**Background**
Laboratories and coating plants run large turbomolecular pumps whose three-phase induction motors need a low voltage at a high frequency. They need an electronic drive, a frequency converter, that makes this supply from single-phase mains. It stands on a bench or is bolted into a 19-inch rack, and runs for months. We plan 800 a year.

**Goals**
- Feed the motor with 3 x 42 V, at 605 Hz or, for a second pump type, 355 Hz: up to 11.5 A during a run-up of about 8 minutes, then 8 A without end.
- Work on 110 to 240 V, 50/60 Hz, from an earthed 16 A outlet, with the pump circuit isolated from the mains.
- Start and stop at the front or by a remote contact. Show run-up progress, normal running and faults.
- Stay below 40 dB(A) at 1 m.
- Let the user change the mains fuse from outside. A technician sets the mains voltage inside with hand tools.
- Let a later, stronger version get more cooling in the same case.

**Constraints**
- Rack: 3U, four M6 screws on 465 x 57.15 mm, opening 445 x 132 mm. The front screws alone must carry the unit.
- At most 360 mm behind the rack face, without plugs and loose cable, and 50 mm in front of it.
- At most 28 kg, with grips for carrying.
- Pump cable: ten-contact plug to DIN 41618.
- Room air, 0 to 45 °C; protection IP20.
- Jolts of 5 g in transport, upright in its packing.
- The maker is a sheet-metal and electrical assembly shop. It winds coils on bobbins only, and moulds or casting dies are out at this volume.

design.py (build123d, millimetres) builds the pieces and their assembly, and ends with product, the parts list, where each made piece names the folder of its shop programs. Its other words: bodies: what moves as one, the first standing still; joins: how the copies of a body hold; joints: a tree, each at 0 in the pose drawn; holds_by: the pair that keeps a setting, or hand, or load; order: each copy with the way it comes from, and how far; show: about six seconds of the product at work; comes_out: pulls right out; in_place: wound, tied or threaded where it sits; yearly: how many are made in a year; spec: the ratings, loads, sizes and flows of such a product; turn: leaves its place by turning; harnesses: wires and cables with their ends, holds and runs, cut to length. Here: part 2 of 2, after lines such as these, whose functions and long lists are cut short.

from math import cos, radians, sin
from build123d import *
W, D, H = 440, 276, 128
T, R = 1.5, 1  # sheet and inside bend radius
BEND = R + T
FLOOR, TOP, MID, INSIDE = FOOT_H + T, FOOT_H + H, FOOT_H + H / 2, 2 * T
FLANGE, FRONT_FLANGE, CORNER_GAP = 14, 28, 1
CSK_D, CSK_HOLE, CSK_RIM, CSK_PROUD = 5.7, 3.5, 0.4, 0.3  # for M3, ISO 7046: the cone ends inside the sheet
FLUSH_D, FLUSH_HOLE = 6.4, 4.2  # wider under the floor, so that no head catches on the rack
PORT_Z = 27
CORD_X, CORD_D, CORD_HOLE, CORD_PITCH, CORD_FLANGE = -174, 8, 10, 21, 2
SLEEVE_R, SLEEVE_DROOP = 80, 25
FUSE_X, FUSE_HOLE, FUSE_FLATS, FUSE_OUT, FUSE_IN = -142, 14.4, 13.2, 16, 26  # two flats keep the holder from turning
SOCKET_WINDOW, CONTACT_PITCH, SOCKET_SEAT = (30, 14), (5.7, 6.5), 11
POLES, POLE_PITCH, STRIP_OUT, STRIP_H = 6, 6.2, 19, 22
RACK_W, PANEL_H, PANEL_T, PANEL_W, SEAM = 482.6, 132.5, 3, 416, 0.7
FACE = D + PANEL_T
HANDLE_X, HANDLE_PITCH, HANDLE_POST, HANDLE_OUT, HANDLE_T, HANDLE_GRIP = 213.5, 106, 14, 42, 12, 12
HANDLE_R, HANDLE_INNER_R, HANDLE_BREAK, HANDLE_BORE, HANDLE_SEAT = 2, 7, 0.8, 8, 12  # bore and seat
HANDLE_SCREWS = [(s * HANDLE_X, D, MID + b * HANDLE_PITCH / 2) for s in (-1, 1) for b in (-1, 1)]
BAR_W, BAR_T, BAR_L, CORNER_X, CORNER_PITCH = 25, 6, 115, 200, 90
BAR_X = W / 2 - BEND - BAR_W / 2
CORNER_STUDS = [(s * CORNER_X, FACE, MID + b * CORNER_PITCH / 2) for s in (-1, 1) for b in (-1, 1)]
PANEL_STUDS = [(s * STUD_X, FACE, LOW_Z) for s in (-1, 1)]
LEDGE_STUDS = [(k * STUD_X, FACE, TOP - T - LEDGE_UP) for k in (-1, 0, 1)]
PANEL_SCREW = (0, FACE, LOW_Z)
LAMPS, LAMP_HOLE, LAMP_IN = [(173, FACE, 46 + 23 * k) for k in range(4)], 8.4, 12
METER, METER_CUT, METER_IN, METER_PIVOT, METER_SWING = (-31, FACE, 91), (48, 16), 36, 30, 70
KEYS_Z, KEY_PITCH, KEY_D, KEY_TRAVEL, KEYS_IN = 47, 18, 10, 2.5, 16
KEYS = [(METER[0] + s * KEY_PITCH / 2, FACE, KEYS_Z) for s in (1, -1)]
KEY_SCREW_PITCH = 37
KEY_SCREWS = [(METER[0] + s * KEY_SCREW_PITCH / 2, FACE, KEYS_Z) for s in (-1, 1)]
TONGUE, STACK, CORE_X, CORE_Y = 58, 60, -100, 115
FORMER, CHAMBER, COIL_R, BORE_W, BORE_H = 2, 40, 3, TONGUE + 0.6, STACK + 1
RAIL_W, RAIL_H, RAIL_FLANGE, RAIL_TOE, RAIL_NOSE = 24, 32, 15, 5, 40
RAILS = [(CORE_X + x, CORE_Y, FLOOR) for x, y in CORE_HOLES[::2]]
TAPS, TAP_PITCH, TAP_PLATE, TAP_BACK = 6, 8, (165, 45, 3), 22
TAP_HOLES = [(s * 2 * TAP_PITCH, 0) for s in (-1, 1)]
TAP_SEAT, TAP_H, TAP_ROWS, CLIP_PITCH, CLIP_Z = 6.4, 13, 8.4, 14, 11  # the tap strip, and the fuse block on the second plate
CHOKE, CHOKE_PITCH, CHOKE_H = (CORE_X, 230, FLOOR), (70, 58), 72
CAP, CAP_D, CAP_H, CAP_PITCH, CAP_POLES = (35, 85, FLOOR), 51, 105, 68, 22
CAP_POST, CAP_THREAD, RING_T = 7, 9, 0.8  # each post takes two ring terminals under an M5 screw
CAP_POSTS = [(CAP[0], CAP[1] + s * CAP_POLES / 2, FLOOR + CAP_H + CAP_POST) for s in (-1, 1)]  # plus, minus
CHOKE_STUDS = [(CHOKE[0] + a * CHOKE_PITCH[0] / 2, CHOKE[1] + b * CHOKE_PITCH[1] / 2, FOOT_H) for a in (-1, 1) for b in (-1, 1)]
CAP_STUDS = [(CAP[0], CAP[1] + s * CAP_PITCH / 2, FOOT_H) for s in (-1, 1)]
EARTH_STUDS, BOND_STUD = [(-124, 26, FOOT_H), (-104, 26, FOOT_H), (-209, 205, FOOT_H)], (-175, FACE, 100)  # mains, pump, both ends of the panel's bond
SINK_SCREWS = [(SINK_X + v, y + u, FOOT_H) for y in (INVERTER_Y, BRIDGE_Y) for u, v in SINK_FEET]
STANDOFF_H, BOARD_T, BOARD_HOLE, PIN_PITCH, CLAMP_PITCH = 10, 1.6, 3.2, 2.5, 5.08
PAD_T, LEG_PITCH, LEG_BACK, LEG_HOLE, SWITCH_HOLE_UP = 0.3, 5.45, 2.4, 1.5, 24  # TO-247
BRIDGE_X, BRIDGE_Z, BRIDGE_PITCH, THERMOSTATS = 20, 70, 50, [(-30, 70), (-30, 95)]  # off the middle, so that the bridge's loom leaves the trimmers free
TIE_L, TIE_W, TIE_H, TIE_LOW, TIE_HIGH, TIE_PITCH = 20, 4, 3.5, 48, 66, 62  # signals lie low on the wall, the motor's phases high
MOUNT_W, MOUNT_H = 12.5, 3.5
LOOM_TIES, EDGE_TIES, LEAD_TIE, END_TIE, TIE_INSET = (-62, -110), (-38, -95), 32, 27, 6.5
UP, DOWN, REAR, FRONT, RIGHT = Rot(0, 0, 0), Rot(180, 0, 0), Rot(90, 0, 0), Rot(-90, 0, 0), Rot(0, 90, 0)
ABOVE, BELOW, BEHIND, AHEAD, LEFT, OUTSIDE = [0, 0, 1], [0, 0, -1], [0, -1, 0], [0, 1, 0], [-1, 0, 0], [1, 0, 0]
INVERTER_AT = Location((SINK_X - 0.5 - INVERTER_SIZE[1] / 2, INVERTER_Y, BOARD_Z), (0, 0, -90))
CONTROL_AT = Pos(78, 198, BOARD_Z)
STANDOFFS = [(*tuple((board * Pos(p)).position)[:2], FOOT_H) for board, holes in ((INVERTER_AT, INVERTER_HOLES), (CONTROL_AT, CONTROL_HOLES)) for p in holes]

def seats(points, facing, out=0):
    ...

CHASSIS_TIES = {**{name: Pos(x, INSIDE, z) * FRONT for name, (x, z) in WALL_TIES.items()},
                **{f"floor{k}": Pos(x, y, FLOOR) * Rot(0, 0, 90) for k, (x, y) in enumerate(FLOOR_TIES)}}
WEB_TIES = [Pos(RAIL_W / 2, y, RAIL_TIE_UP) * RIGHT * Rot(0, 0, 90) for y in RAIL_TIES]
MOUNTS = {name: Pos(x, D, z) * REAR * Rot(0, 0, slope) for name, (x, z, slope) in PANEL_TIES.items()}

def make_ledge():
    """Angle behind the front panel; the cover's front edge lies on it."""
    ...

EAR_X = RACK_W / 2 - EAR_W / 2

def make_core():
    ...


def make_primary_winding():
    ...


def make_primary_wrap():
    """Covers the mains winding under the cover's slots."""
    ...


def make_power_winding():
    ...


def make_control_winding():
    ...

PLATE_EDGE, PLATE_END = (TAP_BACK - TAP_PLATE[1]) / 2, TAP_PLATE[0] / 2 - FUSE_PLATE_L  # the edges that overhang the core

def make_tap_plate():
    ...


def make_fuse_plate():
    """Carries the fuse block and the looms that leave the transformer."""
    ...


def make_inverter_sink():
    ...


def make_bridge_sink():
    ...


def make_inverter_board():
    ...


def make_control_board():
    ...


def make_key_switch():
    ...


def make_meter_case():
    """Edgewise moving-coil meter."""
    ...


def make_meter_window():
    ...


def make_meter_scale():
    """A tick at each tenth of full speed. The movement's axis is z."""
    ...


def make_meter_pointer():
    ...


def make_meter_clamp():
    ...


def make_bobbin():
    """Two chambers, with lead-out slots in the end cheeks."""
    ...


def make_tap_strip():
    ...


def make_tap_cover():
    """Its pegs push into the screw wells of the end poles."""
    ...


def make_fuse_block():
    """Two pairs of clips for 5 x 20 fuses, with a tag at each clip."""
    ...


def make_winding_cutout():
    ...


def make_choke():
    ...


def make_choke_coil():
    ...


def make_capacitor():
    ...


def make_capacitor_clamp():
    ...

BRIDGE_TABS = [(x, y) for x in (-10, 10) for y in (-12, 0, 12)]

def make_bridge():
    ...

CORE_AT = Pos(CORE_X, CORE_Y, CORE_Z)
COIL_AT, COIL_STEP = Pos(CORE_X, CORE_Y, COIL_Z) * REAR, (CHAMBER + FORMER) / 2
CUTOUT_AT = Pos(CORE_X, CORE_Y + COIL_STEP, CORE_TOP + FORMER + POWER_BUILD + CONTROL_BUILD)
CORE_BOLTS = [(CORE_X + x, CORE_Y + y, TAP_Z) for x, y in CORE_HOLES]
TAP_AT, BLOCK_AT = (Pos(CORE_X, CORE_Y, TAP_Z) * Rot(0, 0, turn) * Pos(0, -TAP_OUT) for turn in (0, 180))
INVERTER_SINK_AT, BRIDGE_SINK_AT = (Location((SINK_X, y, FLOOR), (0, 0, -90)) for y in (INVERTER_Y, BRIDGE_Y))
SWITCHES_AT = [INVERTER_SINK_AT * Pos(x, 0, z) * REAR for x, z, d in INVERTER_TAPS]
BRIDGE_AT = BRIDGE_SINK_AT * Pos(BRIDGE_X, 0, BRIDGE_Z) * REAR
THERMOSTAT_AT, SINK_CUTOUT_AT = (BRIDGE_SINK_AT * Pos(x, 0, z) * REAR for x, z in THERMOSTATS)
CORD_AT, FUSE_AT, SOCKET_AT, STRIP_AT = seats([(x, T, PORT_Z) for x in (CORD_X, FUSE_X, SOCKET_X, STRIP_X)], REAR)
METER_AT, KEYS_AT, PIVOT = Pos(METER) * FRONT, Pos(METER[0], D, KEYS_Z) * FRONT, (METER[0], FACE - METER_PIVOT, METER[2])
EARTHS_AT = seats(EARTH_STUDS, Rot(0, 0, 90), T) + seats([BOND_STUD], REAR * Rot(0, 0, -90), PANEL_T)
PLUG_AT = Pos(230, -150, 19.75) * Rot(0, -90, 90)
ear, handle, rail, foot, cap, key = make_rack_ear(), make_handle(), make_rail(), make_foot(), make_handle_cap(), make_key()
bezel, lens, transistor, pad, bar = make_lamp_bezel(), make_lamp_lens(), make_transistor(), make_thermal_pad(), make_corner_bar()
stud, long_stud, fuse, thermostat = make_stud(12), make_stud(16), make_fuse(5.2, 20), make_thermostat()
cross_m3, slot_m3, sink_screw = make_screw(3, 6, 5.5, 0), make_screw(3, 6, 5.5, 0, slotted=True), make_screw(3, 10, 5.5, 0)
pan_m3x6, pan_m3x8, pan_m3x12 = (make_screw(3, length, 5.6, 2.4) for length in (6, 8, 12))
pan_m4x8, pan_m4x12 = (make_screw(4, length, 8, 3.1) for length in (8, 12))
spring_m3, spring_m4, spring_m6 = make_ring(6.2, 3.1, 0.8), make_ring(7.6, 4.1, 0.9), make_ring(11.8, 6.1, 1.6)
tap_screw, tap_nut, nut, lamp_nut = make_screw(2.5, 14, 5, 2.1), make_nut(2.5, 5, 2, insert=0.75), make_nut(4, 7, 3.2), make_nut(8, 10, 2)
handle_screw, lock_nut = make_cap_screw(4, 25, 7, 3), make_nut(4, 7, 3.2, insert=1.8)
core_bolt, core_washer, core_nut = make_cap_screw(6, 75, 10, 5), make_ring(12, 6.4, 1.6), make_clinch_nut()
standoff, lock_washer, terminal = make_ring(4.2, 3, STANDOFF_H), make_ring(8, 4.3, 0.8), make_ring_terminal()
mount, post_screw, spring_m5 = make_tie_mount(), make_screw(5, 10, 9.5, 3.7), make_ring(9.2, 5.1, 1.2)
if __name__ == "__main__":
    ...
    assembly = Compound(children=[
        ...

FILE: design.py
        *[Pos(s * BAR_X, D - T, MID) * REAR * Rot(0, 0, 90 - 90 * s) * bar for s in (-1, 1)],  # Corner bar
        Pos(LEDGE_STUDS[1]) * REAR * Pos(0, 0, PANEL_T) * make_ledge(),  # Ledge-1
        *[at * nut for at in seats(CORNER_STUDS, REAR, PANEL_T + T + BAR_T) + seats(PANEL_STUDS + LEDGE_STUDS, REAR, PANEL_T + T)],  # Panel nut
        *[at * pan_m3x8 for at in seats(KEY_SCREWS + [PANEL_SCREW], FRONT)],  # Panel screw
        *[Pos(s * EAR_X, FACE, MID) * REAR * Rot(0, 0, 90 - 90 * s) * ear for s in (-1, 1)],  # Rack ear
        *[Pos(s * HANDLE_X, FACE, MID) * RIGHT * handle for s in (-1, 1)],  # Handle
        *[at * handle_screw for at in seats(HANDLE_SCREWS, FRONT, PANEL_T + HANDLE_SEAT)],  # Handle screw
        *[at * cap for at in seats(HANDLE_SCREWS, FRONT, PANEL_T + HANDLE_OUT)],  # Handle cap
        *[at * bezel for at in seats(LAMPS, FRONT)],  # Lamp bezel
        *[at * lamp_nut for at in seats(LAMPS, REAR, PANEL_T)],  # Lamp nut
        *[at * lens for at in seats(LAMPS[::2], FRONT)],  # Yellow lamp
        Pos(LAMPS[1]) * FRONT * lens,  # Green lamp-1
        Pos(LAMPS[3]) * FRONT * lens,  # Red lamp-1
        KEYS_AT * make_key_switch(),  # Key switch-1
        Pos(KEYS[0]) * FRONT * key,  # Start key-1
        Pos(KEYS[1]) * FRONT * key,  # Stop key-1
        METER_AT * make_meter_case(),  # Meter case-1
        METER_AT * make_meter_window(),  # Meter window-1
        METER_AT * Pos(0, 0, -PANEL_T) * make_meter_clamp(),  # Meter clamp-1
        Pos(PIVOT) * make_meter_scale(),  # Meter scale-1
        Pos(PIVOT) * Rot(0, 0, -METER_SWING / 2) * make_meter_pointer(),  # Meter pointer-1
        *[at * mount for at in MOUNTS.values()],  # Tie mount
        *[at * rail for at in seats(RAILS, UP)],  # Rail
        *[Pos(x, y, FLOOR + RAIL_H - T) * DOWN * core_nut for x, y, z in CORE_BOLTS],  # Core nut
        CORE_AT * make_core(),  # Core-1
        COIL_AT * make_bobbin(),  # Bobbin-1
        COIL_AT * Pos(0, 0, COIL_STEP) * make_primary_winding(),  # Primary winding-1
        COIL_AT * Pos(0, 0, COIL_STEP) * make_primary_wrap(),  # Primary wrap-1
        COIL_AT * Pos(0, 0, -COIL_STEP) * make_power_winding(),  # Power winding-1
        COIL_AT * Pos(0, 0, -COIL_STEP) * make_control_winding(),  # Control winding-1
        CUTOUT_AT * make_winding_cutout(),  # Winding cut-out-1
        *[at * core_washer for at in seats(CORE_BOLTS, UP)],  # Core washer
        *[at * spring_m6 for at in seats(CORE_BOLTS, UP, 1.6)],  # Core lock washer
        *[at * core_bolt for at in seats(CORE_BOLTS, UP, 3.2)],  # Core bolt
        TAP_AT * make_tap_plate(),  # Tap plate-1
        BLOCK_AT * make_fuse_plate(),  # Fuse plate-1
        TAP_AT * make_tap_strip(),  # Tap strip-1
        TAP_AT * Pos(0, 0, TAP_H) * make_tap_cover(),  # Tap cover-1
        BLOCK_AT * make_fuse_block(),  # Fuse block-1
        *[BLOCK_AT * Pos(s * CLIP_PITCH / 2, -10, CLIP_Z) * REAR * fuse for s in (-1, 1)],  # Supply fuse
        *[on * at * tap_screw for on in (TAP_AT, BLOCK_AT) for at in seats(TAP_HOLES, UP, TAP_SEAT)],  # Tap screw
        *[on * at * tap_nut for on in (TAP_AT, BLOCK_AT) for at in seats(TAP_HOLES, DOWN, TAP_PLATE[2])],  # Tap nut
        Pos(CHOKE) * make_choke(),  # Link choke-1
        Pos(CHOKE) * make_choke_coil(),  # Choke coil-1
        Pos(CAP) * make_capacitor(),  # Link capacitor-1
        Pos(CAP) * make_capacitor_clamp(),  # Capacitor clamp-1
        *[at * spring_m5 for at in seats(CAP_POSTS, UP, 2 * RING_T)],  # Post washer
        *[at * post_screw for at in seats(CAP_POSTS, UP, 2 * RING_T + 1.2)],  # Post screw
        *[at * stud for at in seats(CHOKE_STUDS + CAP_STUDS, UP)],  # Floor stud
        *[at * lock_nut for at in seats(CHOKE_STUDS + CAP_STUDS, UP, 2 * T)],  # Floor nut
        *[at * stud for at in seats(EARTH_STUDS, UP)],  # Earth stud
        *[at * terminal for at in EARTHS_AT],  # Earth terminal
        *[at * Pos(0, 0, 0.8) * lock_washer for at in EARTHS_AT],  # Earth washer
        *[at * Pos(0, 0, 1.6) * nut for at in EARTHS_AT],  # Earth nut
        *[at * standoff for at in seats(STANDOFFS, UP)],  # Standoff
        INVERTER_AT * make_inverter_board(),  # Inverter board-1
        CONTROL_AT * make_control_board(),  # Control board-1
        *[at * pan_m3x6 for at in seats(STANDOFFS, UP, STANDOFF_H + BOARD_T)],  # Board screw
        INVERTER_SINK_AT * make_inverter_sink(),  # Inverter sink-1
        *[at * pad for at in SWITCHES_AT],  # Thermal pad
        *[at * Pos(0, 0, PAD_T) * transistor for at in SWITCHES_AT],  # Transistor
        *[at * Pos(0, 0, PAD_T + 5) * spring_m3 for at in SWITCHES_AT],  # Transistor washer
        *[at * Pos(0, 0, PAD_T + 5.8) * pan_m3x12 for at in SWITCHES_AT],  # Transistor screw
        BRIDGE_SINK_AT * make_bridge_sink(),  # Bridge sink-1
        BRIDGE_AT * make_bridge(),  # Thyristor bridge-1
        *[BRIDGE_AT * Pos(0, s * BRIDGE_PITCH / 2, 5) * spring_m4 for s in (-1, 1)],  # Bridge washer
        *[BRIDGE_AT * Pos(0, s * BRIDGE_PITCH / 2, 5.9) * pan_m4x12 for s in (-1, 1)],  # Bridge screw
        THERMOSTAT_AT * thermostat,  # Thermostat-1
        SINK_CUTOUT_AT * thermostat,  # Sink cut-out-1
        *[at * sink_screw for at in seats(SINK_SCREWS, DOWN, CSK_PROUD - (FLUSH_D - CSK_D) / 2)],  # Sink screw
    ])


# ---------------------------------------------------------------- harnesses
def spot(at, *point):
    return [round(v, 2) for v in (at * Pos(*point)).position]


def heading(at, *way):
    return spot(Rot(*at.orientation), *way)


def tags(copy, by, out, *points, **more):
    """Wire ends on a part, numbered from 1; out is the way the wires leave."""
    middle = [round(sum(v) / len(points), 2) for v in zip(*points)]
    return {"on": copy, "by": by, "at": middle, "out": out, "pins": {str(k): p for k, p in enumerate(points, 1)}, **more}


def control(ref, **more):
    return {"board": "Control board-1", "ref": ref, **more}


def inverter(ref, **more):
    return {"board": "Inverter board-1", "ref": ref, **more}


def earth(number, stud, **more):
    at = EARTHS_AT[number - 1]
    return {"on": stud, "drawn": f"Earth terminal-{number}", "by": "ring M4", "at": spot(at, 17, 0, 2), "out": heading(at, 1, 0, 0), **more}


def tap(number, side, **more):
    """A pole of the tap strip, from the rear (-1) or from the coil (1)."""
    return tags("Tap strip-1", "ferrule", [0, side, 0], spot(TAP_AT, (number - 3.5) * TAP_PITCH, side * 8.25, 3.4), **more)


def leads(winding, side, up, *slots):
    """Out of a winding through slots of the bobbin."""
    return tags(f"{winding} winding-1", "lead", [0, side, 0], *[spot(CORE_AT, (n - 3.5) * TAP_PITCH, side * (CHAMBER + FORMER / 2), STACK / 2 + up) for n in slots])


def socket(row, *places):
    """Solder tags of the pump socket, in its upper (1) or lower (-1) row."""
    return tags("Socket insert-1", "solder", AHEAD, *[spot(SOCKET_AT, (n - 3) * CONTACT_PITCH[0], row * CONTACT_PITCH[1] / 2, -11) for n in places])


def pole(number, y=0, z=-12):
    """A point on a remote terminal: the tip of its inner tag, unless another is named."""
    return spot(STRIP_AT, (number - (POLES + 1) / 2) * POLE_PITCH, y, z)


def post(number, ring, out):
    """The lower (0) or upper (1) ring on a post of the capacitor."""
    return {"on": "Link capacitor-1", "by": "ring M5", "at": spot(Pos(CAP_POSTS[number]), 0, 0, ring * RING_T), "out": out, "row": ABOVE}


def tie(copy, at, height, bundle):
    return {"tie": copy, "at": spot(at, 0, 0, height + bundle / 2), "along": heading(at, 1, 0, 0)}


def chassis_ties(**bundles):
    return {name: tie("Chassis-1", CHASSIS_TIES[name], TIE_H, d) for name, d in bundles.items()}


def panel_ties(**bundles):
    return {name: tie(f"Tie mount-{list(MOUNTS).index(name) + 1}", MOUNTS[name], MOUNT_H, d) for name, d in bundles.items()}


def run(*via, **how):
    return {"via": via, **how}


def dressed(*via, **how):
    """Bent by hand at its points, clear of edges, cover and trimmers."""
    return run(*via, dressed=True, **how)


SLEEVE_TIP = CORD_AT * Pos(0, -SLEEVE_R, 6) * Rot(SLEEVE_DROOP - 2, 0, 0) * Pos(0, SLEEVE_R, 0)
COIL = [(round(35 + (72 - k * 1.2) * cos(radians(200 - 45 * k))), round(-128 + (86 - k * 1.2) * sin(radians(200 - 45 * k))), CORD_D / 2) for k in range(20)]
CORD_WAY = [(-180, -55, 12), (-206, -78, 5), (-240, -115, 4), (-245, -170, 4), (-190, -215, 4), (-80, -205, 4), *COIL, (100, -125, 13), (140, -150, 19)]
OPEN_FLOOR, BOLTED = "Bridge screw-1", "Core bolt-1"  # the last step before the heavy parts go in, and the one that fixes them

# All wiring but the cord and the stop link is inside the case
HARNESSES = [
    {"name": "Mains", "after": "Earth terminal-1",
     "ends": {"plug": {"on": "Mains plug-1", "by": "mould", "at": spot(PLUG_AT, 0, 0, 62), "out": heading(PLUG_AT, 0, 0, 1)},
              "jacket": {"by": "strip", "at": spot(CORD_AT, 0, 4.5, -24), "along": [0, 2, 1]},
              "earth": earth(1, "Earth stud-1", fitted_in_place=True),
              **{name: tags("Fuse holder-1", "flag 4.8", ABOVE, spot(FUSE_AT, x, 0, -FUSE_IN - 3), fitted_in_place=True) for name, x in (("feed", -3.5), ("fused", 3.5))},
              "tap1": tap(1, -1, after=BOLTED), "tap6": tap(6, -1, after=BOLTED)},
     "holds": {"clamp": {"by": "Cord sleeve-1", "at": spot(CORD_AT, 0, 0, 3), "along": AHEAD},
               "sleeve": {"by": "Cord sleeve-1", "at": spot(SLEEVE_TIP, 0, 0, 0), "along": heading(SLEEVE_TIP, 0, 0, 1)}, **chassis_ties(cord=6.2, mains=6)},
     "runs": [run("jacket", 27.5, "clamp", 35, "sleeve", 1520, *CORD_WAY, "plug"), dressed("jacket", 59, (-174, 34, 36), (-174, 30, 57), (-169, 9.5, TIE_LOW), "cord", cover="sleeve"),
              run("cord", 39, "mains"), run("cord", 43, (-143, 19, 49), (-145, 30, 42), "feed"), dressed("fused", 66, (-138.5, 30.5, TIE_HIGH), (-138.5, 9, TIE_HIGH), "mains"),
              dressed("cord", 130, (-114, 10, TIE_LOW), (-114, 32, 32), (-114, 64, 30), (-124, 64, 13), "earth"),
              run("mains", 60, (-109, 10, 78), (-119, 12, 98), "tap1"), dressed("mains", 76, (-98, 10, TIE_HIGH), (-80, 13, 92), (-80, 13, 108), "tap6")],
     "cables": [{"kind": "3x1.5 grey PVC mains cable", "d": CORD_D, "from": "plug", "to": "jacket",
                 "cores": [["L", "1", "1", "brown", 11], ["N", "2", "2", "blue", 11], ["PE", "3", "3", "green-yellow", 0]]}],
     "wires": [["L", "jacket.1", "feed.1", "1.5 mm2 brown", 11], ["L_FUSED", "fused.1", "tap1.1", "1.5 mm2 brown", 11],
               ["N", "jacket.2", "tap6.1", "1.5 mm2 blue", 11], ["PE", "jacket.3", "earth.1", "1.5 mm2 green-yellow"]]},
    {"name": "Pump earth", "after": "Earth terminal-2",
     "ends": {"stud": earth(2, "Earth stud-2"), "socket": socket(1, 1)},
     "runs": [dressed("stud", 67, (-104, 56, 12), (-101.5, 56, 30), "socket")],
     "wires": [["PE", "stud.1", "socket.1", "1.5 mm2 green-yellow"]]},
    {"name": "Panel earth", "after": "Earth terminal-4",
     "ends": {"floor": earth(3, "Earth stud-3", after="Earth terminal-3"), "panel": earth(4, "Panel stud-6")},
     "runs": [run("floor", 105, (-206, 242, 25), (-182, 264, 58), "panel")],
     "wires": [["PE", "floor.1", "panel.1", "1.5 mm2 green-yellow"]]},
    {"name": "Primary leads", "after": BOLTED,
     "ends": {name: end for n in range(1, TAPS + 1) for name, end in ((f"coil{n}", leads("Primary", -1, 13, n)), (f"tap{n}", tap(n, 1)))},
     "runs": [run(f"coil{n}", 27, f"tap{n}") for n in range(1, TAPS + 1)],
     "wires": [[net, f"coil{n}.1", f"tap{n}.1", "1.5 mm2 silicone white", 5] for n, net in enumerate(("L_FUSED", "TAP2", "SERIES", "SERIES", "TAP5", "N"), 1)]},
    # Set for 240 V; the loop is long enough for the other settings, but 110 and 120 V need a second link, not drawn here
    {"name": "Tap link", "after": BOLTED,
     "ends": {"tap3": tap(3, -1), "tap4": tap(4, -1)},
     "runs": [dressed("tap3", 59, (-104, 13, 108), (-110, 13, 127), (-90, 13, 127), (-96, 13, 108), "tap4")],
     "wires": [["SERIES", "tap3.1", "tap4.1", "1.5 mm2 black", 5]]},

    # Winding, bridge, choke and capacitor, in silicone for their heat. Each AC receptacle also takes the thin anode wire of its trigger.
    # The starts of both secondaries are violet, and go to the first AC poles
    {"name": "Rectifier", "after": BOLTED,
     "ends": {"winding": leads("Power", 1, 12, 5, 6), "choke": tags("Choke coil-1", "spade 6.3", ABOVE, *[spot(Pos(CHOKE), x, 28, 59) for x in (10, -10)]),
              "bridge": tags("Thyristor bridge-1", "spade 6.3", LEFT, *[spot(BRIDGE_AT, x, y, 15) for x, y in BRIDGE_TABS]), "trigger": control("J6"),
              "plus": post(0, 0, [-1, 1, 0]), "minus": post(1, 0, [-1, 2, 0])},
     "holds": {f"plate{k}": tie("Fuse plate-1", BLOCK_AT * Pos(x, 0), 0, 9.5) for k, x in enumerate(LOOM_TIES)},
     "runs": [run("choke", 116, (-98, 252, 102), (-76, 220, 114), (-58, 199, 112), "plate0", 48, "plate1", 130, (50, 190, 103), (95, 177, 82), "bridge", cover="ties"),
              run("winding", 66, (-70, 178, 113), "plate0"), run("plate0", 144, (-18, 180, 113), (-4, 125, 121), "plus"),
              dressed("plate1", 115, (-9, 195, 109), (-3, 150, 121), (22, 122, 124), "minus"),
              dressed("bridge", 134, (116, 176, 78), (106, 188, 60), (106, 240, 56), (118, 256, 52), "trigger", cover="ties")],
     "wires": [["A1", "winding.1", "bridge.2", "2.5 mm2 silicone violet", 17.5], ["A2", "winding.2", "bridge.5", "2.5 mm2 silicone grey", 17.5],
               ["RECTIFIED", "bridge.3", "choke.1", "2.5 mm2 silicone orange", 17], ["PLUS", "choke.2", "plus.1", "2.5 mm2 silicone red", 17],
               ["GND", "bridge.1", "minus.1", "2.5 mm2 silicone black", 17],
               *[[net, f"bridge.{tab}", f"trigger.{pin}", f"0.34 mm2 silicone {colour}", 0.1]
                 for net, tab, pin, colour in (("A1", 2, 1, "violet"), ("G1", 4, 3, "yellow"), ("G2", 6, 5, "white"), ("A2", 5, 7, "grey"))]]},
    {"name": "Link", "after": BOLTED,
     "ends": {"plus": post(0, 1, OUTSIDE), "minus": post(1, 1, [2, -1, 0]), "inverter": inverter("J1", out=LEFT)},
     "holds": {"fork": {"at": (68, 74, 95), "along": BELOW}},
     "runs": [run("plus", 43, "fork"), run("minus", 49, (64, 84, 122), "fork"), dressed("fork", 75, (68, 72, 25), "inverter", cover="ties")],
     "wires": [["PLUS", "plus.1", "inverter.1", "2.5 mm2 red", 14], ["GND", "minus.1", "inverter.2", "2.5 mm2 black", 14]]},
    {"name": "Motor", "after": OPEN_FLOOR,
     "ends": {"socket": socket(1, 3, 4, 5), **{p: inverter(ref, out=LEFT) for p, ref in zip("UVW", ("J4", "J6", "J8"))}},
     "holds": {**chassis_ties(motor0=6.2, motor1=6.2, motor2=6.2), "fork": {"at": (104, 52, TIE_HIGH), "along": AHEAD}},
     "runs": [dressed("socket", 80, (-84, 28, 30), (-74, 28, TIE_HIGH), (-74, 9, TIE_HIGH), "motor0", TIE_PITCH, "motor1", TIE_PITCH, "motor2", cover="twisted"),
              dressed("motor2", 72, (86, 9, TIE_HIGH), (104, 26.5, 45), (104, 26.5, 25), "W"), dressed("motor2", 74, (104, 9, TIE_HIGH), "fork", cover="twisted"),
              *[dressed("fork", length, (104, y, TIE_HIGH), (104, y, 25), p) for p, y, length in (("V", 66.5, 57), ("U", 111.5, 102))]],
     "wires": [[p, f"{p}.{pin}", f"socket.{k}", f"1.5 mm2 {colour}", 11.5] for k, (p, pin, colour) in enumerate((("U", 1, "black"), ("V", 2, "grey"), ("W", 2, "orange")), 1)]},
    # From board to board: three twisted cores to each half bridge, four to shunt and link
    {"name": "Drive", "after": OPEN_FLOOR,
     "ends": {"control": control("J8"), "sense": inverter("J2"), "U": inverter("J3"), "V": inverter("J5"), "W": inverter("J7")},
     "holds": {f"fork{k}": {"at": (134, y, 54), "along": BEHIND} for k, y in enumerate((98, 60))},
     "runs": [run("control", 70, (126, 134, 53), "fork0", 38, "fork1", cover="ties"), run("control", 50, (130, 127, 46), "U", cover="twisted"), run("fork0", 35, "V", cover="twisted"),
              run("fork1", 37, "W", cover="twisted"), run("fork1", 60, (112, 43, 51), "sense", cover="twisted")],
     "wires": [*[[net, f"control.{k}", f"sense.{k}", f"0.25 mm2 {colour}", 0.1]
                 for k, (net, colour) in enumerate((("SHUNT", "white"), ("GND", "black"), ("LINK>AFTER", "orange"), ("PLUS>BEFORE", "red")), 1)],
               *[[side + p, f"control.{6 + 4 * k + n}", f"{p}.{1 + k + n}", f"0.25 mm2 {colour}", 0.1]
                 for k, p in enumerate("UVW") for n, (side, colour) in enumerate((("H", "violet"), ("", "grey"), ("L", "yellow")))]]},
    {"name": "Rear signals", "after": OPEN_FLOOR,
     "ends": {"control": control("J2"), "strip": tags("Remote strip-1", "solder", AHEAD, *map(pole, (1, 2, 3))), "socket": socket(-1, 1, 2, 3)},
     "holds": {**chassis_ties(pump=3, remote=4.3), **{f"rail{k}": tie("Rail-2", Pos(RAILS[1]) * at, TIE_H, 4.3) for k, at in enumerate(WEB_TIES)}},
     "runs": [dressed("socket", 90, (-94, 27, 21), (-67, 27, 21), (-67, 22, TIE_LOW), (-67, 8, TIE_LOW), "pump", 30, "remote"),
              dressed("strip", 48, (-38.5, 20.5, PORT_Z), (-38.5, 20.5, TIE_LOW), (-38.5, 9, TIE_LOW), "remote"),
              dressed("remote", 79, (-6, 8, TIE_LOW), (-6, 34, TIE_LOW), (-9, 46, 27.5), "rail0", 40, "rail1", 133, (-9, 124, 27.5), (-5, 124, 52), (47, 124, 52), (47, 140, 52), "control", cover="ties")],
     "wires": [[net, f"control.{k}", end, f"0.25 mm2 {colour}", 0.1] for k, (net, end, colour) in enumerate((
         ("START", "strip.1", "green"), ("COMMON", "strip.2", "red"), ("CLOSED", "strip.3", "yellow"),
         ("LOOP", "socket.1", "white"), ("GND", "socket.2", "black"), ("FAST", "socket.3", "grey")), 1)]},
    # The relay's contacts may carry mains: sleeved, and on ties of their own
    {"name": "Relay", "after": OPEN_FLOOR,
     "ends": {"control": control("J9"), "strip": tags("Remote strip-1", "solder", AHEAD, *map(pole, (4, 5, 6)))},
     "holds": chassis_ties(floor0=5.4, floor1=5.4),
     "runs": [dressed("strip", 78, (-20, 22, PORT_Z), (-18, 24, 39), (4, 28, 39), (4, 36, 16), "floor0", 45, "floor1", 39, (4, 111, 16), (18, 121, 25), "control", cover="sleeve")],
     "wires": [["NC", "control.1", "strip.1", "0.75 mm2 grey", 4], ["COM", "control.3", "strip.2", "0.75 mm2 brown", 4], ["NO", "control.2", "strip.3", "0.75 mm2 black", 4]]},
    {"name": "Stop link", "after": "Tap cover-1",
     "ends": {f"pole{n}": tags("Remote strip-1", "ferrule", ABOVE, pole(n, 6, 7)) for n in (2, 3)},
     "runs": [run("pole2", 36, pole(1.6, 18, 9), pole(2.5, 24, 11), pole(3.4, 18, 9), "pole3")],
     "wires": [["COMMON>CLOSED", "pole2.1", "pole3.1", "0.5 mm2 blue", 0.1]]},
    # Both ends of the control winding pass a fuse. The cut-outs on sink and winding lie in series with the pump's thermal switch
    {"name": "Supply and heat", "after": BOLTED,
     "ends": {"start": leads("Control", 1, 24.8, 3), "finish": leads("Control", 1, 24.8, 4), "centre": leads("Control", 1, 24.8, 1),
              **{f"feed{k}": tags("Fuse block-1", "solder", BEHIND, spot(BLOCK_AT, s * CLIP_PITCH / 2, 12.25, CLIP_Z - 1)) for k, s in ((1, 1), (2, -1))},
              "fused": tags("Fuse block-1", "solder", AHEAD, *[spot(BLOCK_AT, s * CLIP_PITCH / 2, -12.25, CLIP_Z - 1) for s in (1, -1)]),
              "coil": tags("Winding cut-out-1", "lead", LEFT, *[spot(CUTOUT_AT, -12, y, 2) for y in (-2, 2)]),
              "warm": tags("Thermostat-1", "spade 4.8", LEFT, *[spot(THERMOSTAT_AT, x, 0, 12) for x in (-4.5, 4.5)]),
              "hot": tags("Sink cut-out-1", "spade 4.8", LEFT, *[spot(SINK_CUTOUT_AT, x, 0, 12) for x in (-4.5, 4.5)]),
              "supply": control("J1"), "control": control("J5")},
     "holds": {"plate": tie("Fuse plate-1", BLOCK_AT * Pos(LEAD_TIE, 0) * Rot(0, 0, 90), 0, 3.5), **panel_ties(winding=3.3, heat=4),
               **{f"edge{k}": tie("Fuse plate-1", BLOCK_AT * Pos(x, PLATE_EDGE, -TAP_PLATE[2] / 2) * REAR, 0, 4.5) for k, x in enumerate(EDGE_TIES)},
               "end": tie("Fuse plate-1", BLOCK_AT * Pos(PLATE_END, END_TIE, -TAP_PLATE[2] / 2) * Rot(0, -90, 90), 0, 3.5)},
     "runs": [run("start", 30, "feed1"), run("finish", 30, "feed2"), run("centre", 48, "plate"), run("coil", 112, (-140, 138, 128), (-160, 150, 122), (-155, 170, 112), "plate"),
              run("plate", 85, (-122, 213, 105), (-90, 213, 103), "edge0", 57, "edge1", cover="ties"), run("fused", 50, (-92, 220, 109), (-76, 212, 103), "edge0"),
              dressed("edge1", 69, (22, 209, 103), (22, 197, 96), (20, 182, 103), "end", 112, (20, 152, 103), (65, 140, 70), "supply", cover="twisted"),
              dressed("edge1", 113, (24, 209, 103), (30, 271, 100), "winding", 75, (102, 271, 100), "heat", 49, (102, 270, 60), (94, 256, 50), "control"),
              dressed("warm", 82, (110, 226, 80), (102, 269, 85), "heat"), dressed("hot", 100, (110, 226, 104), (103, 269, 104), "heat")],
     "wires": [[net, a, b, f"0.34 mm2 silicone {colour}", amps] for net, a, b, colour, amps in (
         ("W1", "start.1", "feed1.1", "violet", 0.5), ("W2", "finish.1", "feed2.1", "grey", 0.5), ("GND", "centre.1", "supply.2", "black", 0.7),
         ("AC1", "fused.1", "supply.1", "violet", 0.5), ("AC2", "fused.2", "supply.3", "grey", 0.5),
         ("LOWER", "control.1", "warm.1", "yellow", 0.01), ("GND", "control.2", "warm.2", "black", 0.01),
         ("HOT", "control.4", "hot.1", "red", 0.01), ("CHAIN", "hot.2", "coil.1", "white", 0.01), ("LOOP", "coil.2", "control.5", "white", 0.01))]},
    # The panel is wired on the bench, and plugged once the control board is in
    {"name": "Keys", "after": "Tie mount-1",
     "ends": {"control": control("J3", after=OPEN_FLOOR),
              "keys": tags("Key switch-1", "solder", BEHIND, *[spot(KEYS_AT, s * KEY_PITCH / 2, y, -KEYS_IN - 4) for s in (1, -1) for y in (2, -2)])},
     "runs": [run("keys", 85, (-22, 238, 49), (5, 246, 52), "control", cover="ties")],
     "wires": [[net, f"control.{k}", f"keys.{k}", f"0.25 mm2 {colour}", 0.01]
               for k, (net, colour) in enumerate((("+15V", "red"), ("START", "green"), ("HEALTHY", "white"), ("GND", "black")), 1)]},
    {"name": "Meter", "after": "Tie mount-1",
     "ends": {"control": control("J4", after=OPEN_FLOOR), "tags": tags("Meter case-1", "solder", BELOW, *[spot(METER_AT, x, 0.3, -METER_IN - 4) for x in (10, -10)])},
     "holds": panel_ties(meter=2.9),
     "runs": [run("tags", 75, (-26, 243, 71), (-8, 266, 68), "meter", 60, (29, 262, 56), "control", cover="twisted")],
     "wires": [["METER", "control.1", "tags.1", "0.25 mm2 red", 0.001], ["GND", "control.2", "tags.2", "0.25 mm2 black", 0.001]]},
    {"name": "Lamps", "after": "Tie mount-1",
     "ends": {"control": control("J7", after=OPEN_FLOOR),
              **{f"lamp{k}": tags(f"Lamp bezel-{k}", "solder", LEFT, *[spot(at, 0, y, -LAMP_IN - 2) for y in (-1.5, 1.5)]) for k, at in enumerate(seats(LAMPS, FRONT), 1)}},
     "holds": panel_ties(upper=3.5, lower=4.9, lamps=4.9),
     "runs": [run("lamp4", 54, "upper", 41, "lower", 54, "lamps", 39, "control"), run("lamp3", 34, "upper"), run("lamp2", 53, "lower"), run("lamp1", 45, "lower")],
     "wires": [wire for k, (net, colour) in enumerate((("GND", "black"), ("LAMP_NORMAL", "green"), ("LAMP_UP", "yellow"), ("LAMP_FAIL", "white")), 1)
               for wire in (["+24V", f"control.{2 * k - 1}", f"lamp{k}.1", "0.25 mm2 red", 0.02], [net, f"control.{2 * k}", f"lamp{k}.2", f"0.25 mm2 {colour}", 0.02])]},
]


# ---------------------------------------------------------------- product
def made(name, material, finish, **more):
    return {name: {"folder": name.lower().replace(" ", "_"), "material": material, "finish": finish, **more}}


def bought(unit, material, finish, grams, **more):
    return {"bought": unit, "material": material, "finish": finish, "grams": grams, **more}


def thread(male, d, pitch, start, end, x=0, y=0):
    return {"male": male, "d": d, "pitch": pitch, "from": [x, y, start], "to": [x, y, end]}


def copies(name, last, first=1):
    return [f"{name}-{k}" for k in range(first, last + 1)]


def put(names, way, travel=150):
    return {"put": [n if n[-1].isdigit() or n[0] == "@" else f"{n}-1" for n in names], "from": way, "travel": travel}


ORANGE, STEEL = "#e2552b paint", "steel DC01"
CORD, MAINS = "flanged cord clamp with bend sleeve, cord 8 mm", "grey earthed mains lead, 3 x 1.5 mm2, with moulded 16 A plug"
HOLDER, SOCKET = "panel fuse holder 6.3 x 32, 250 V 16 A", "hooded socket DIN 41618, 10 contacts, 15 A, with latch"
STRIP, LAMP = "feed-through terminal strip, 6 poles with partitions, 2.5 mm2, 250 V 10 A", "panel indicator lamp 8 mm, LED, 24 V DC"
SWITCH, GAUGE = "two-key push switch, momentary, 24 V 1 A", "edgewise moving-coil panel meter 1 mA"
CAPACITOR, REACTOR = "electrolytic capacitor 10000 uF 125 V, 51 x 105, with ring clamp", "DC choke 2 mH, 17 A rms, 35 A peak, EI 84 x 43"
EARTH_STACK = ("terminal", "washer", "nut")

product = {
    "name": "Rack frequency converter for a turbomolecular pump",
    "yearly": 800,
    "pieces": {
        **made("Chassis", STEEL, ORANGE), **made("Cover", STEEL, ORANGE), **made("Side plate", STEEL, ORANGE),
        **made("Window blank", STEEL, ORANGE), **made("Rail", STEEL, ORANGE), **made("Ledge", STEEL, ORANGE), **made("Corner bar", "mild steel S235", "zinc steel"),
        **made("Front panel", "aluminium 5052-H32", "#1c1c1e paint"), **made("Rack ear", "aluminium 5052-H32", "aluminium"),
        **made("Handle", "aluminium 6063-T6", "aluminium"),
        **made("Rating label", "polyester film", "#d2d4cf plastic"), **made("Type label", "polyester film", "#2a2a2c plastic"),
        **made("Core", "electrical steel M400-50A", "black paint"), **made("Tap plate", "G10 laminate", "#b5a75a plastic"), **made("Fuse plate", "G10 laminate", "#b5a75a plastic"),
        **made("Primary winding", "copper winding", "copper"), **made("Power winding", "copper winding", "copper"), **made("Control winding", "copper winding", "copper"),
        **made("Primary wrap", "insulation winding", "#d9c24a plastic"),
        **made("Inverter sink", "aluminium 6063-T6", "black anodised"), **made("Bridge sink", "aluminium 6063-T6", "black anodised"),
        **made("Inverter board", "FR4", "green plastic"), **made("Control board", "FR4", "green plastic"),
        "Cover screw": bought("countersunk screw ISO 7046 M3x6", "steel", "zinc steel", 0.4, threads=[thread(True, 3, 0.5, -1.65, -6)]),
        "Sink screw": bought("countersunk screw ISO 7046 M3x10", "steel", "zinc steel", 0.6, threads=[thread(True, 3, 0.5, -1.65, -10)]),
        "Plate screw": bought("slotted countersunk screw ISO 2009 M3x6", "steel", "zinc steel", 0.4, threads=[thread(True, 3, 0.5, -1.65, -6)]),
        "Cord screw": bought("slotted pan head screw ISO 1580 M3x6", "steel", "zinc steel", 0.6, threads=[thread(True, 3, 0.5, 0, -6)]),
        "Socket screw": bought("slotted pan head screw ISO 1580 M3x16", "steel", "zinc steel", 1.1, threads=[thread(True, 3, 0.5, 0, -16)]),
        **{name: bought("serrated lock washer DIN 6798 M4", "spring steel", "zinc steel", 0.2) for name in ("Lock washer", "Earth washer")},
        **{name: bought(f"spring lock washer M{d}, DIN 127 B", "spring steel", "zinc steel", grams)
           for name, d, grams in (("Transistor washer", 3, 0.1), ("Bridge washer", 4, 0.2), ("Post washer", 5, 0.4), ("Core lock washer", 6, 0.9))},
        **{name: {"bought": standard} for name, standard in {
            "Earth screw": "ISO7045 M4x8", "Foot screw": "ISO7045 M4x8", "Panel screw": "ISO7045 M3x8", "Board screw": "ISO7045 M3x6",
            "Transistor screw": "ISO7045 M3x12", "Bridge screw": "ISO7045 M4x12", "Tap screw": "ISO7045 M2.5x14", "Post screw": "ISO7045 M5x10",
            "Handle screw": "ISO4762 M4x25", "Core bolt": "ISO4762 M6x75", "Core washer": "ISO7089 M6", "Core nut": "CLINCH M6",
            "Floor stud": "STUD M4x12", "Earth stud": "STUD M4x12", "Standoff": "STANDOFF M3x10",
            "Panel nut": "ISO4032 M4", "Floor nut": "ISO10511 M4", "Earth nut": "ISO4032 M4", "Tap nut": "ISO10511 M2.5"}.items()},
        # Pressed in before the panel is coated, so only their heads are black
        "Panel stud": {"bought": "STUD M4x12", "finish": "#1c1c1e paint"}, "Corner stud": {"bought": "STUD M4x16", "finish": "#1c1c1e paint"},
        "Foot": bought("rubber foot 20 x 8 with steel washer, screw hole M4, 9 kg", "rubber", "black rubber", 3),
        "Handle cap": bought("ribbed push-in plug for a hole of 8 mm", "TPE", "dark grey rubber", 0.3),
        "Cord clamp": bought(CORD, "brass", "nickel", 7), "Cord sleeve": bought(CORD, "rubber", "#8c8058 plastic", 3),
        "Mains plug": bought(MAINS, "PVC", "#8e9896 plastic", 60), "Plug pins": bought(MAINS, "brass", "nickel", 7),
        "Fuse holder": bought(HOLDER, "bakelite", "nickel", 13, threads=[thread(True, 14, 1, 0, -10), thread(False, 11, 1, FUSE_OUT, FUSE_OUT - 10)]),
        "Fuse holder nut": bought(HOLDER, "brass", "nickel", 3, threads=[thread(False, 14, 1, 0, 3)]),
        "Fuse cap": bought(HOLDER, "PA6 V0", "black plastic", 3, threads=[thread(True, 11, 1, 0, -9)]),
        "Fuse": bought("cartridge fuse 6.3 x 32, 6.3 A slow, 250 V", "glass", "nickel", 3),
        "Socket hood": bought(SOCKET, "PA6-GF30 V0", "#8d8d88 plastic", 10), "Socket insert": bought(SOCKET, "PBT-GF30 V0", "#26282c plastic", 18),
        "Socket latch": bought(SOCKET, "stainless spring steel 301", "stainless steel", 1.5),
        "Remote strip": bought(STRIP, "PA6 V0", "#a98a2e plastic", 25),
        "Lamp bezel": bought(LAMP, "brass", "black paint", 3, threads=[thread(True, 8, 0.75, 0, -LAMP_IN)]),
        "Lamp nut": bought(LAMP, "brass", "nickel", 0.6, threads=[thread(False, 8, 0.75, 0, 2)]),
        **{f"{colour} lamp": bought(LAMP, "PC", f"{colour.lower()} plastic", 0.1) for colour in ("Yellow", "Green", "Red")},
        "Key switch": bought(SWITCH, "PBT-GF30", "black plastic", 12, threads=[thread(False, 3, 0.5, 0, -5, s * KEY_SCREW_PITCH / 2) for s in (-1, 1)]),
        "Start key": bought(SWITCH, "ABS", "black plastic", 1), "Stop key": bought(SWITCH, "ABS", "white plastic", 1),
        "Meter case": bought(GAUGE, "ABS", "black plastic", 25), "Meter window": bought(GAUGE, "acrylic", "clear", 0.6),
        "Meter scale": bought(GAUGE, "ABS", "white plastic", 12), "Meter pointer": bought(GAUGE, "aluminium", "red paint", 0.1),
        "Meter clamp": bought(GAUGE, "PA6", "black plastic", 3),
        "Bobbin": bought("two-chamber bobbin EI 174 x 60", "PA6-GF30 V0", "#d8cfa8 plastic", 110),
        "Tap strip": bought("terminal strip, 6 poles, 2.5 mm2, 450 V, 24 A", "PA6", "white plastic", 13),
        "Tap cover": bought("push-on cover for a terminal strip of 6 poles", "PA6 V0", "white plastic", 2),
        "Fuse block": bought("open fuse block, two ways 5 x 20, 250 V 6.3 A", "PBT-GF30 V0", "black plastic", 12),
        "Supply fuse": bought("cartridge fuse 5 x 20, 1 A slow, 250 V", "glass", "nickel", 1),
        "Winding cut-out": bought("sleeved bimetal thermal cut-out for windings, 120 C, opens when hot", "steel", "white plastic", 2),
        "Link choke": bought(REACTOR, "steel", "dark grey paint", 1600), "Choke coil": bought(REACTOR, "PA6-GF30 V0", "#b09a45 plastic", 500),  # taped copper on a nylon bobbin
        "Link capacitor": bought(CAPACITOR, "aluminium", "#2b4f9c plastic", 280,
                                 threads=[thread(False, 5, 0.8, CAP_H + CAP_POST, CAP_H + CAP_POST - CAP_THREAD, y=s * CAP_POLES / 2) for s in (-1, 1)]),
        "Capacitor clamp": bought(CAPACITOR, "steel", "zinc steel", 30),
        "Earth terminal": bought("crimp ring terminal M4, 1.5-2.5 mm2", "copper", "tin", 0.8),
        "Tie mount": bought("self-adhesive cable tie mount 12.5 x 12.5, for ties of 2.5 mm", "PA6", "white plastic", 0.3),
        "Transistor": bought("power MOSFET IRFP4668, TO-247, 200 V, 1 W loss", "epoxy", "black plastic", 6),
        "Thermal pad": bought("insulating thermal pad TO-247, 0.3 mm", "silicone", "grey plastic", 0.3),
        "Thyristor bridge": bought("half-controlled thyristor bridge module with freewheel diode, 28 A 400 V, isolated, 20 W loss", "epoxy", "black plastic", 50),
        "Thermostat": bought("bimetal disc thermostat, 80 C, closes when hot, M4 stud", "brass", "black plastic", 8, threads=[thread(True, 4, 0.7, 0, -6)]),
        "Sink cut-out": bought("bimetal disc thermal cut-out, 100 C, opens when hot, M4 stud", "brass", "black plastic", 8, threads=[thread(True, 4, 0.7, 0, -6)]),
    },
    "bodies": {"case": ["Chassis-1"], "start key": ["Start key-1"], "stop key": ["Stop key-1"], "pointer": ["Meter pointer-1"], "fuse cap": ["Fuse cap-1", "Fuse-1"]},
    "joins": [
        *[[rail, "Chassis-1", "weld"] for rail in copies("Rail", 2)],  # spot welds
        *[[f"Core nut-{k + 1}", f"Rail-{k // 2 + 1}", "press"] for k in range(4)],
        *[[part, "Chassis-1", "press"] for part in copies("Standoff", len(STANDOFFS)) + copies("Floor stud", 6) + copies("Earth stud", 3)],
        *[[stud, "Front panel-1", "press"] for stud in copies("Panel stud", 6) + copies("Corner stud", 4)],
        *[[f"Handle cap-{k + 1}", f"Handle-{k // 2 + 1}", "press"] for k in range(4)],
        *[[part, "Bobbin-1", "glue"] for part in ("Primary winding-1", "Power winding-1", "Core-1")],  # impregnating varnish
        ["Control winding-1", "Power winding-1", "glue"], ["Primary wrap-1", "Primary winding-1", "glue"],
        ["Winding cut-out-1", "Control winding-1", "glue"],  # taped on before the varnish
        ["Tap cover-1", "Tap strip-1", "press"], *[[fuse, "Fuse block-1", "snap"] for fuse in copies("Supply fuse", 2)],
        *[[part, "Inverter board-1", "solder"] for part in copies("Transistor", 6)],
        # Lenses and window come fixed in their bought units
        *[[lens, bezel, "glue"] for lens, bezel in zip(("Yellow lamp-1", "Green lamp-1", "Yellow lamp-2", "Red lamp-1"), copies("Lamp bezel", 4))],
        ["Meter window-1", "Meter case-1", "glue"],
        ["Fuse-1", "Fuse cap-1", "press"],  # a spring sleeve in the cap grips the fuse
        ["Remote strip-1", "Chassis-1", "snap"],
        *[[mount, "Front panel-1", "glue"] for mount in copies("Tie mount", len(MOUNTS))],
        ["Rating label-1", "Cover-1", "glue"], ["Type label-1", "Cover-1", "glue"],
    ],
    "joints": [
        {"name": "start", "type": "slide", "on": "case", "moves": "start key", "at": KEYS[0], "axis": BEHIND, "range": [0, KEY_TRAVEL]},
        {"name": "stop", "type": "slide", "on": "case", "moves": "stop key", "at": KEYS[1], "axis": BEHIND, "range": [0, KEY_TRAVEL]},
        {"name": "speed", "type": "hinge", "on": "case", "moves": "pointer", "at": PIVOT, "axis": ABOVE, "range": [0, METER_SWING], "holds_by": "load"},  # coil current against a hairspring
        {"name": "fuse", "type": "screw", "on": "case", "moves": "fuse cap", "at": (FUSE_X, T, PORT_Z), "axis": BEHIND, "pitch": 1, "range": [0, 9 * 360], "comes_out": True},
    ],
    "harnesses": HARNESSES,
    "order": [
        # Rails, studs, standoffs and clinch nuts go on before the powder coat, which has no step here
        put(["Chassis"], ABOVE),
        *[step for k in (1, 2) for step in (
            {"group": f"rail {k}", "steps": [put([f"Rail-{k}"], ABOVE), put(copies("Core nut", 2 * k, 2 * k - 1), BELOW, 40)]}, put([f"@rail {k}"], ABOVE))],
        put(copies("Standoff", len(STANDOFFS)) + copies("Floor stud", 6) + copies("Earth stud", 3), BELOW, 20),
        # All that is screwed from below goes on while the chassis is light, and stays on for good
        put(["Inverter sink"], ABOVE), put(copies("Sink screw", 4), BELOW, 20), put(["Bridge sink"], ABOVE), put(copies("Sink screw", 8, 5), BELOW, 20),
        put(copies("Foot", 4), BELOW, 20), put(copies("Foot screw", 4), BELOW, 20),
        put(["Cord clamp", "Cord sleeve"], BEHIND, 30), put(copies("Cord screw", 2), BEHIND, 50),
        put(["Fuse holder"], BEHIND, 50), put(["Fuse holder nut"], AHEAD, 40),
        {"group": "fuse", "steps": [put(["Fuse cap"], BEHIND), put(["Fuse"], AHEAD, 20)]}, put(["@fuse"], BEHIND, 40),
        put(["Socket hood", "Socket insert", "Socket latch"], BEHIND, 30), put(copies("Socket screw", 2), BEHIND, 30),
        put(["Remote strip"], BEHIND, 30), put(["Window blank"], AHEAD, 30), put(["Plate screw-5"], BEHIND, 20),
        # The cord is threaded, clamped and then crimped; the earth rings come on their wires, and are tightened before the transformer hides them
        put(["Mains plug", "Plug pins"], ABOVE, 50), *[put(copies(f"Earth {name}", 2), ABOVE) for name in EARTH_STACK],
        {"group": "front", "steps": [
            put(["Front panel"], ABOVE), put(copies("Panel stud", 6) + copies("Corner stud", 4), AHEAD, 20),
            *[put([f"Earth {name}-4"], BEHIND, 20) for name in EARTH_STACK], put(["Ledge"], BEHIND, 20), put(copies("Panel nut", 9, 7), BEHIND, 20),
            put(copies("Lamp bezel", 4) + copies("Yellow lamp", 2) + ["Green lamp", "Red lamp"], AHEAD, 30), put(copies("Lamp nut", 4), BEHIND, 30),
            put(["Meter case", "Meter window", "Meter scale", "Meter pointer"], AHEAD, 60), put(["Meter clamp"], BEHIND, 60),
            put(["Key switch", "Start key", "Stop key"], BEHIND, 30), put(copies("Panel screw", 2), AHEAD, 20), put(copies("Tie mount", len(MOUNTS)), BEHIND, 20)]},
        # Each corner bar goes down edgewise and is turned under the top flange, where the panel's studs pick it up
        *[{"put": [f"Corner bar-{k}"], "turn": {"at": (s * (W / 2 - BEND), D - T - BAR_T, MID), "axis": ABOVE, "angle": s * 90}, "path": [[-s * FLANGE, 0, 0], [0, 0, 150]]}
          for k, s in ((1, -1), (2, 1))],
        put(["@front"], AHEAD, 60), put(copies("Panel nut", 6), BEHIND, 20), put(["Panel screw-3"], AHEAD, 20),
        *[{"put": [f"Earth {name}-3"], "path": [[0, 0, 50], [FLANGE, 0, 0], [0, 0, 100]]} for name in EARTH_STACK],
        put(copies("Rack ear", 2), AHEAD, 20), put(copies("Handle", 2), AHEAD, 20), put(copies("Handle screw", 4), AHEAD, 60), put(copies("Handle cap", 4), AHEAD, 20),
        put(["Inverter board", "Control board"], ABOVE), put(copies("Board screw", len(STANDOFFS)), ABOVE),
        # The transistors stand loose in the board until they are screwed to the sink, and are soldered last, from above, so that their legs keep no strain
        put(copies("Thermal pad", 6), ABOVE), put(copies("Transistor", 6), ABOVE), put(copies("Transistor washer", 6), LEFT, 20), put(copies("Transistor screw", 6), LEFT, 20),
        put(["Thyristor bridge", "Thermostat", "Sink cut-out"], LEFT, 20), put(copies("Bridge washer", 2), LEFT, 30), put(copies("Bridge screw", 2), LEFT, 30),
        put(["Link choke", "Choke coil"], ABOVE), put(["Link capacitor", "Capacitor clamp"], ABOVE), put(copies("Floor nut", 6), ABOVE),
        {"group": "transformer", "steps": [
            put(["Bobbin"], ABOVE), *[{"put": [f"{name}-1"], "in_place": "wound"} for name in ("Primary winding", "Primary wrap", "Power winding", "Control winding")],
            put(["Winding cut-out"], ABOVE, 20), {"put": ["Core-1"], "in_place": "laced"}]},
        put(["@transformer"], ABOVE),
        *[{"group": f"plate {k}", "steps": [put([plate], ABOVE), put([part], ABOVE, 20),
                                            put(copies("Tap screw", 2 * k, 2 * k - 1), ABOVE, 30), put(copies("Tap nut", 2 * k, 2 * k - 1), BELOW, 20)]}
          for k, plate, part in ((1, "Tap plate", "Tap strip"), (2, "Fuse plate", "Fuse block"))],
        put(["@plate 1"], ABOVE), put(["@plate 2"], ABOVE), put(copies("Core washer", 4), ABOVE), put(copies("Core lock washer", 4), ABOVE), put(copies("Core bolt", 4), ABOVE),
        put(copies("Post washer", 2), ABOVE, 30), put(copies("Post screw", 2), ABOVE, 30),
        put(copies("Supply fuse", 2) + ["Tap cover"], ABOVE, 30),
        put(["Side plate"], OUTSIDE, 30), put(copies("Plate screw", 4), OUTSIDE, 30),
        # Taps and trimmers are set before the cover goes on
        put(["Cover"], ABOVE), put(copies("Cover screw", 6), ABOVE, 20), put(["Cover screw-7", "Lock washer-1"], BEHIND, 20), put(["Earth screw"], BEHIND, 20),
        put(["Rating label", "Type label"], BEHIND, 20),
    ],
    "show": [{"move": {"start": KEY_TRAVEL}, "seconds": 0.4}, {"move": {"start": 0}, "seconds": 0.3}, {"light": True, "seconds": 0.5},
             {"move": {"speed": METER_SWING}, "seconds": 2.5}, {"move": {"stop": KEY_TRAVEL}, "seconds": 0.4}, {"move": {"stop": 0}, "seconds": 0.3},
             {"move": {"speed": 0}, "seconds": 1.6}],
    "spec": {"volts": 240, "watts": 1200, "ip": 20, "grams": 25000, "size": [RACK_W, None, MID + PANEL_H / 2], "range_c": [0, 45],
             "mates": [["Rack ear-1", "rack 19"], ["Rack ear-2", "rack 19"]]},
}
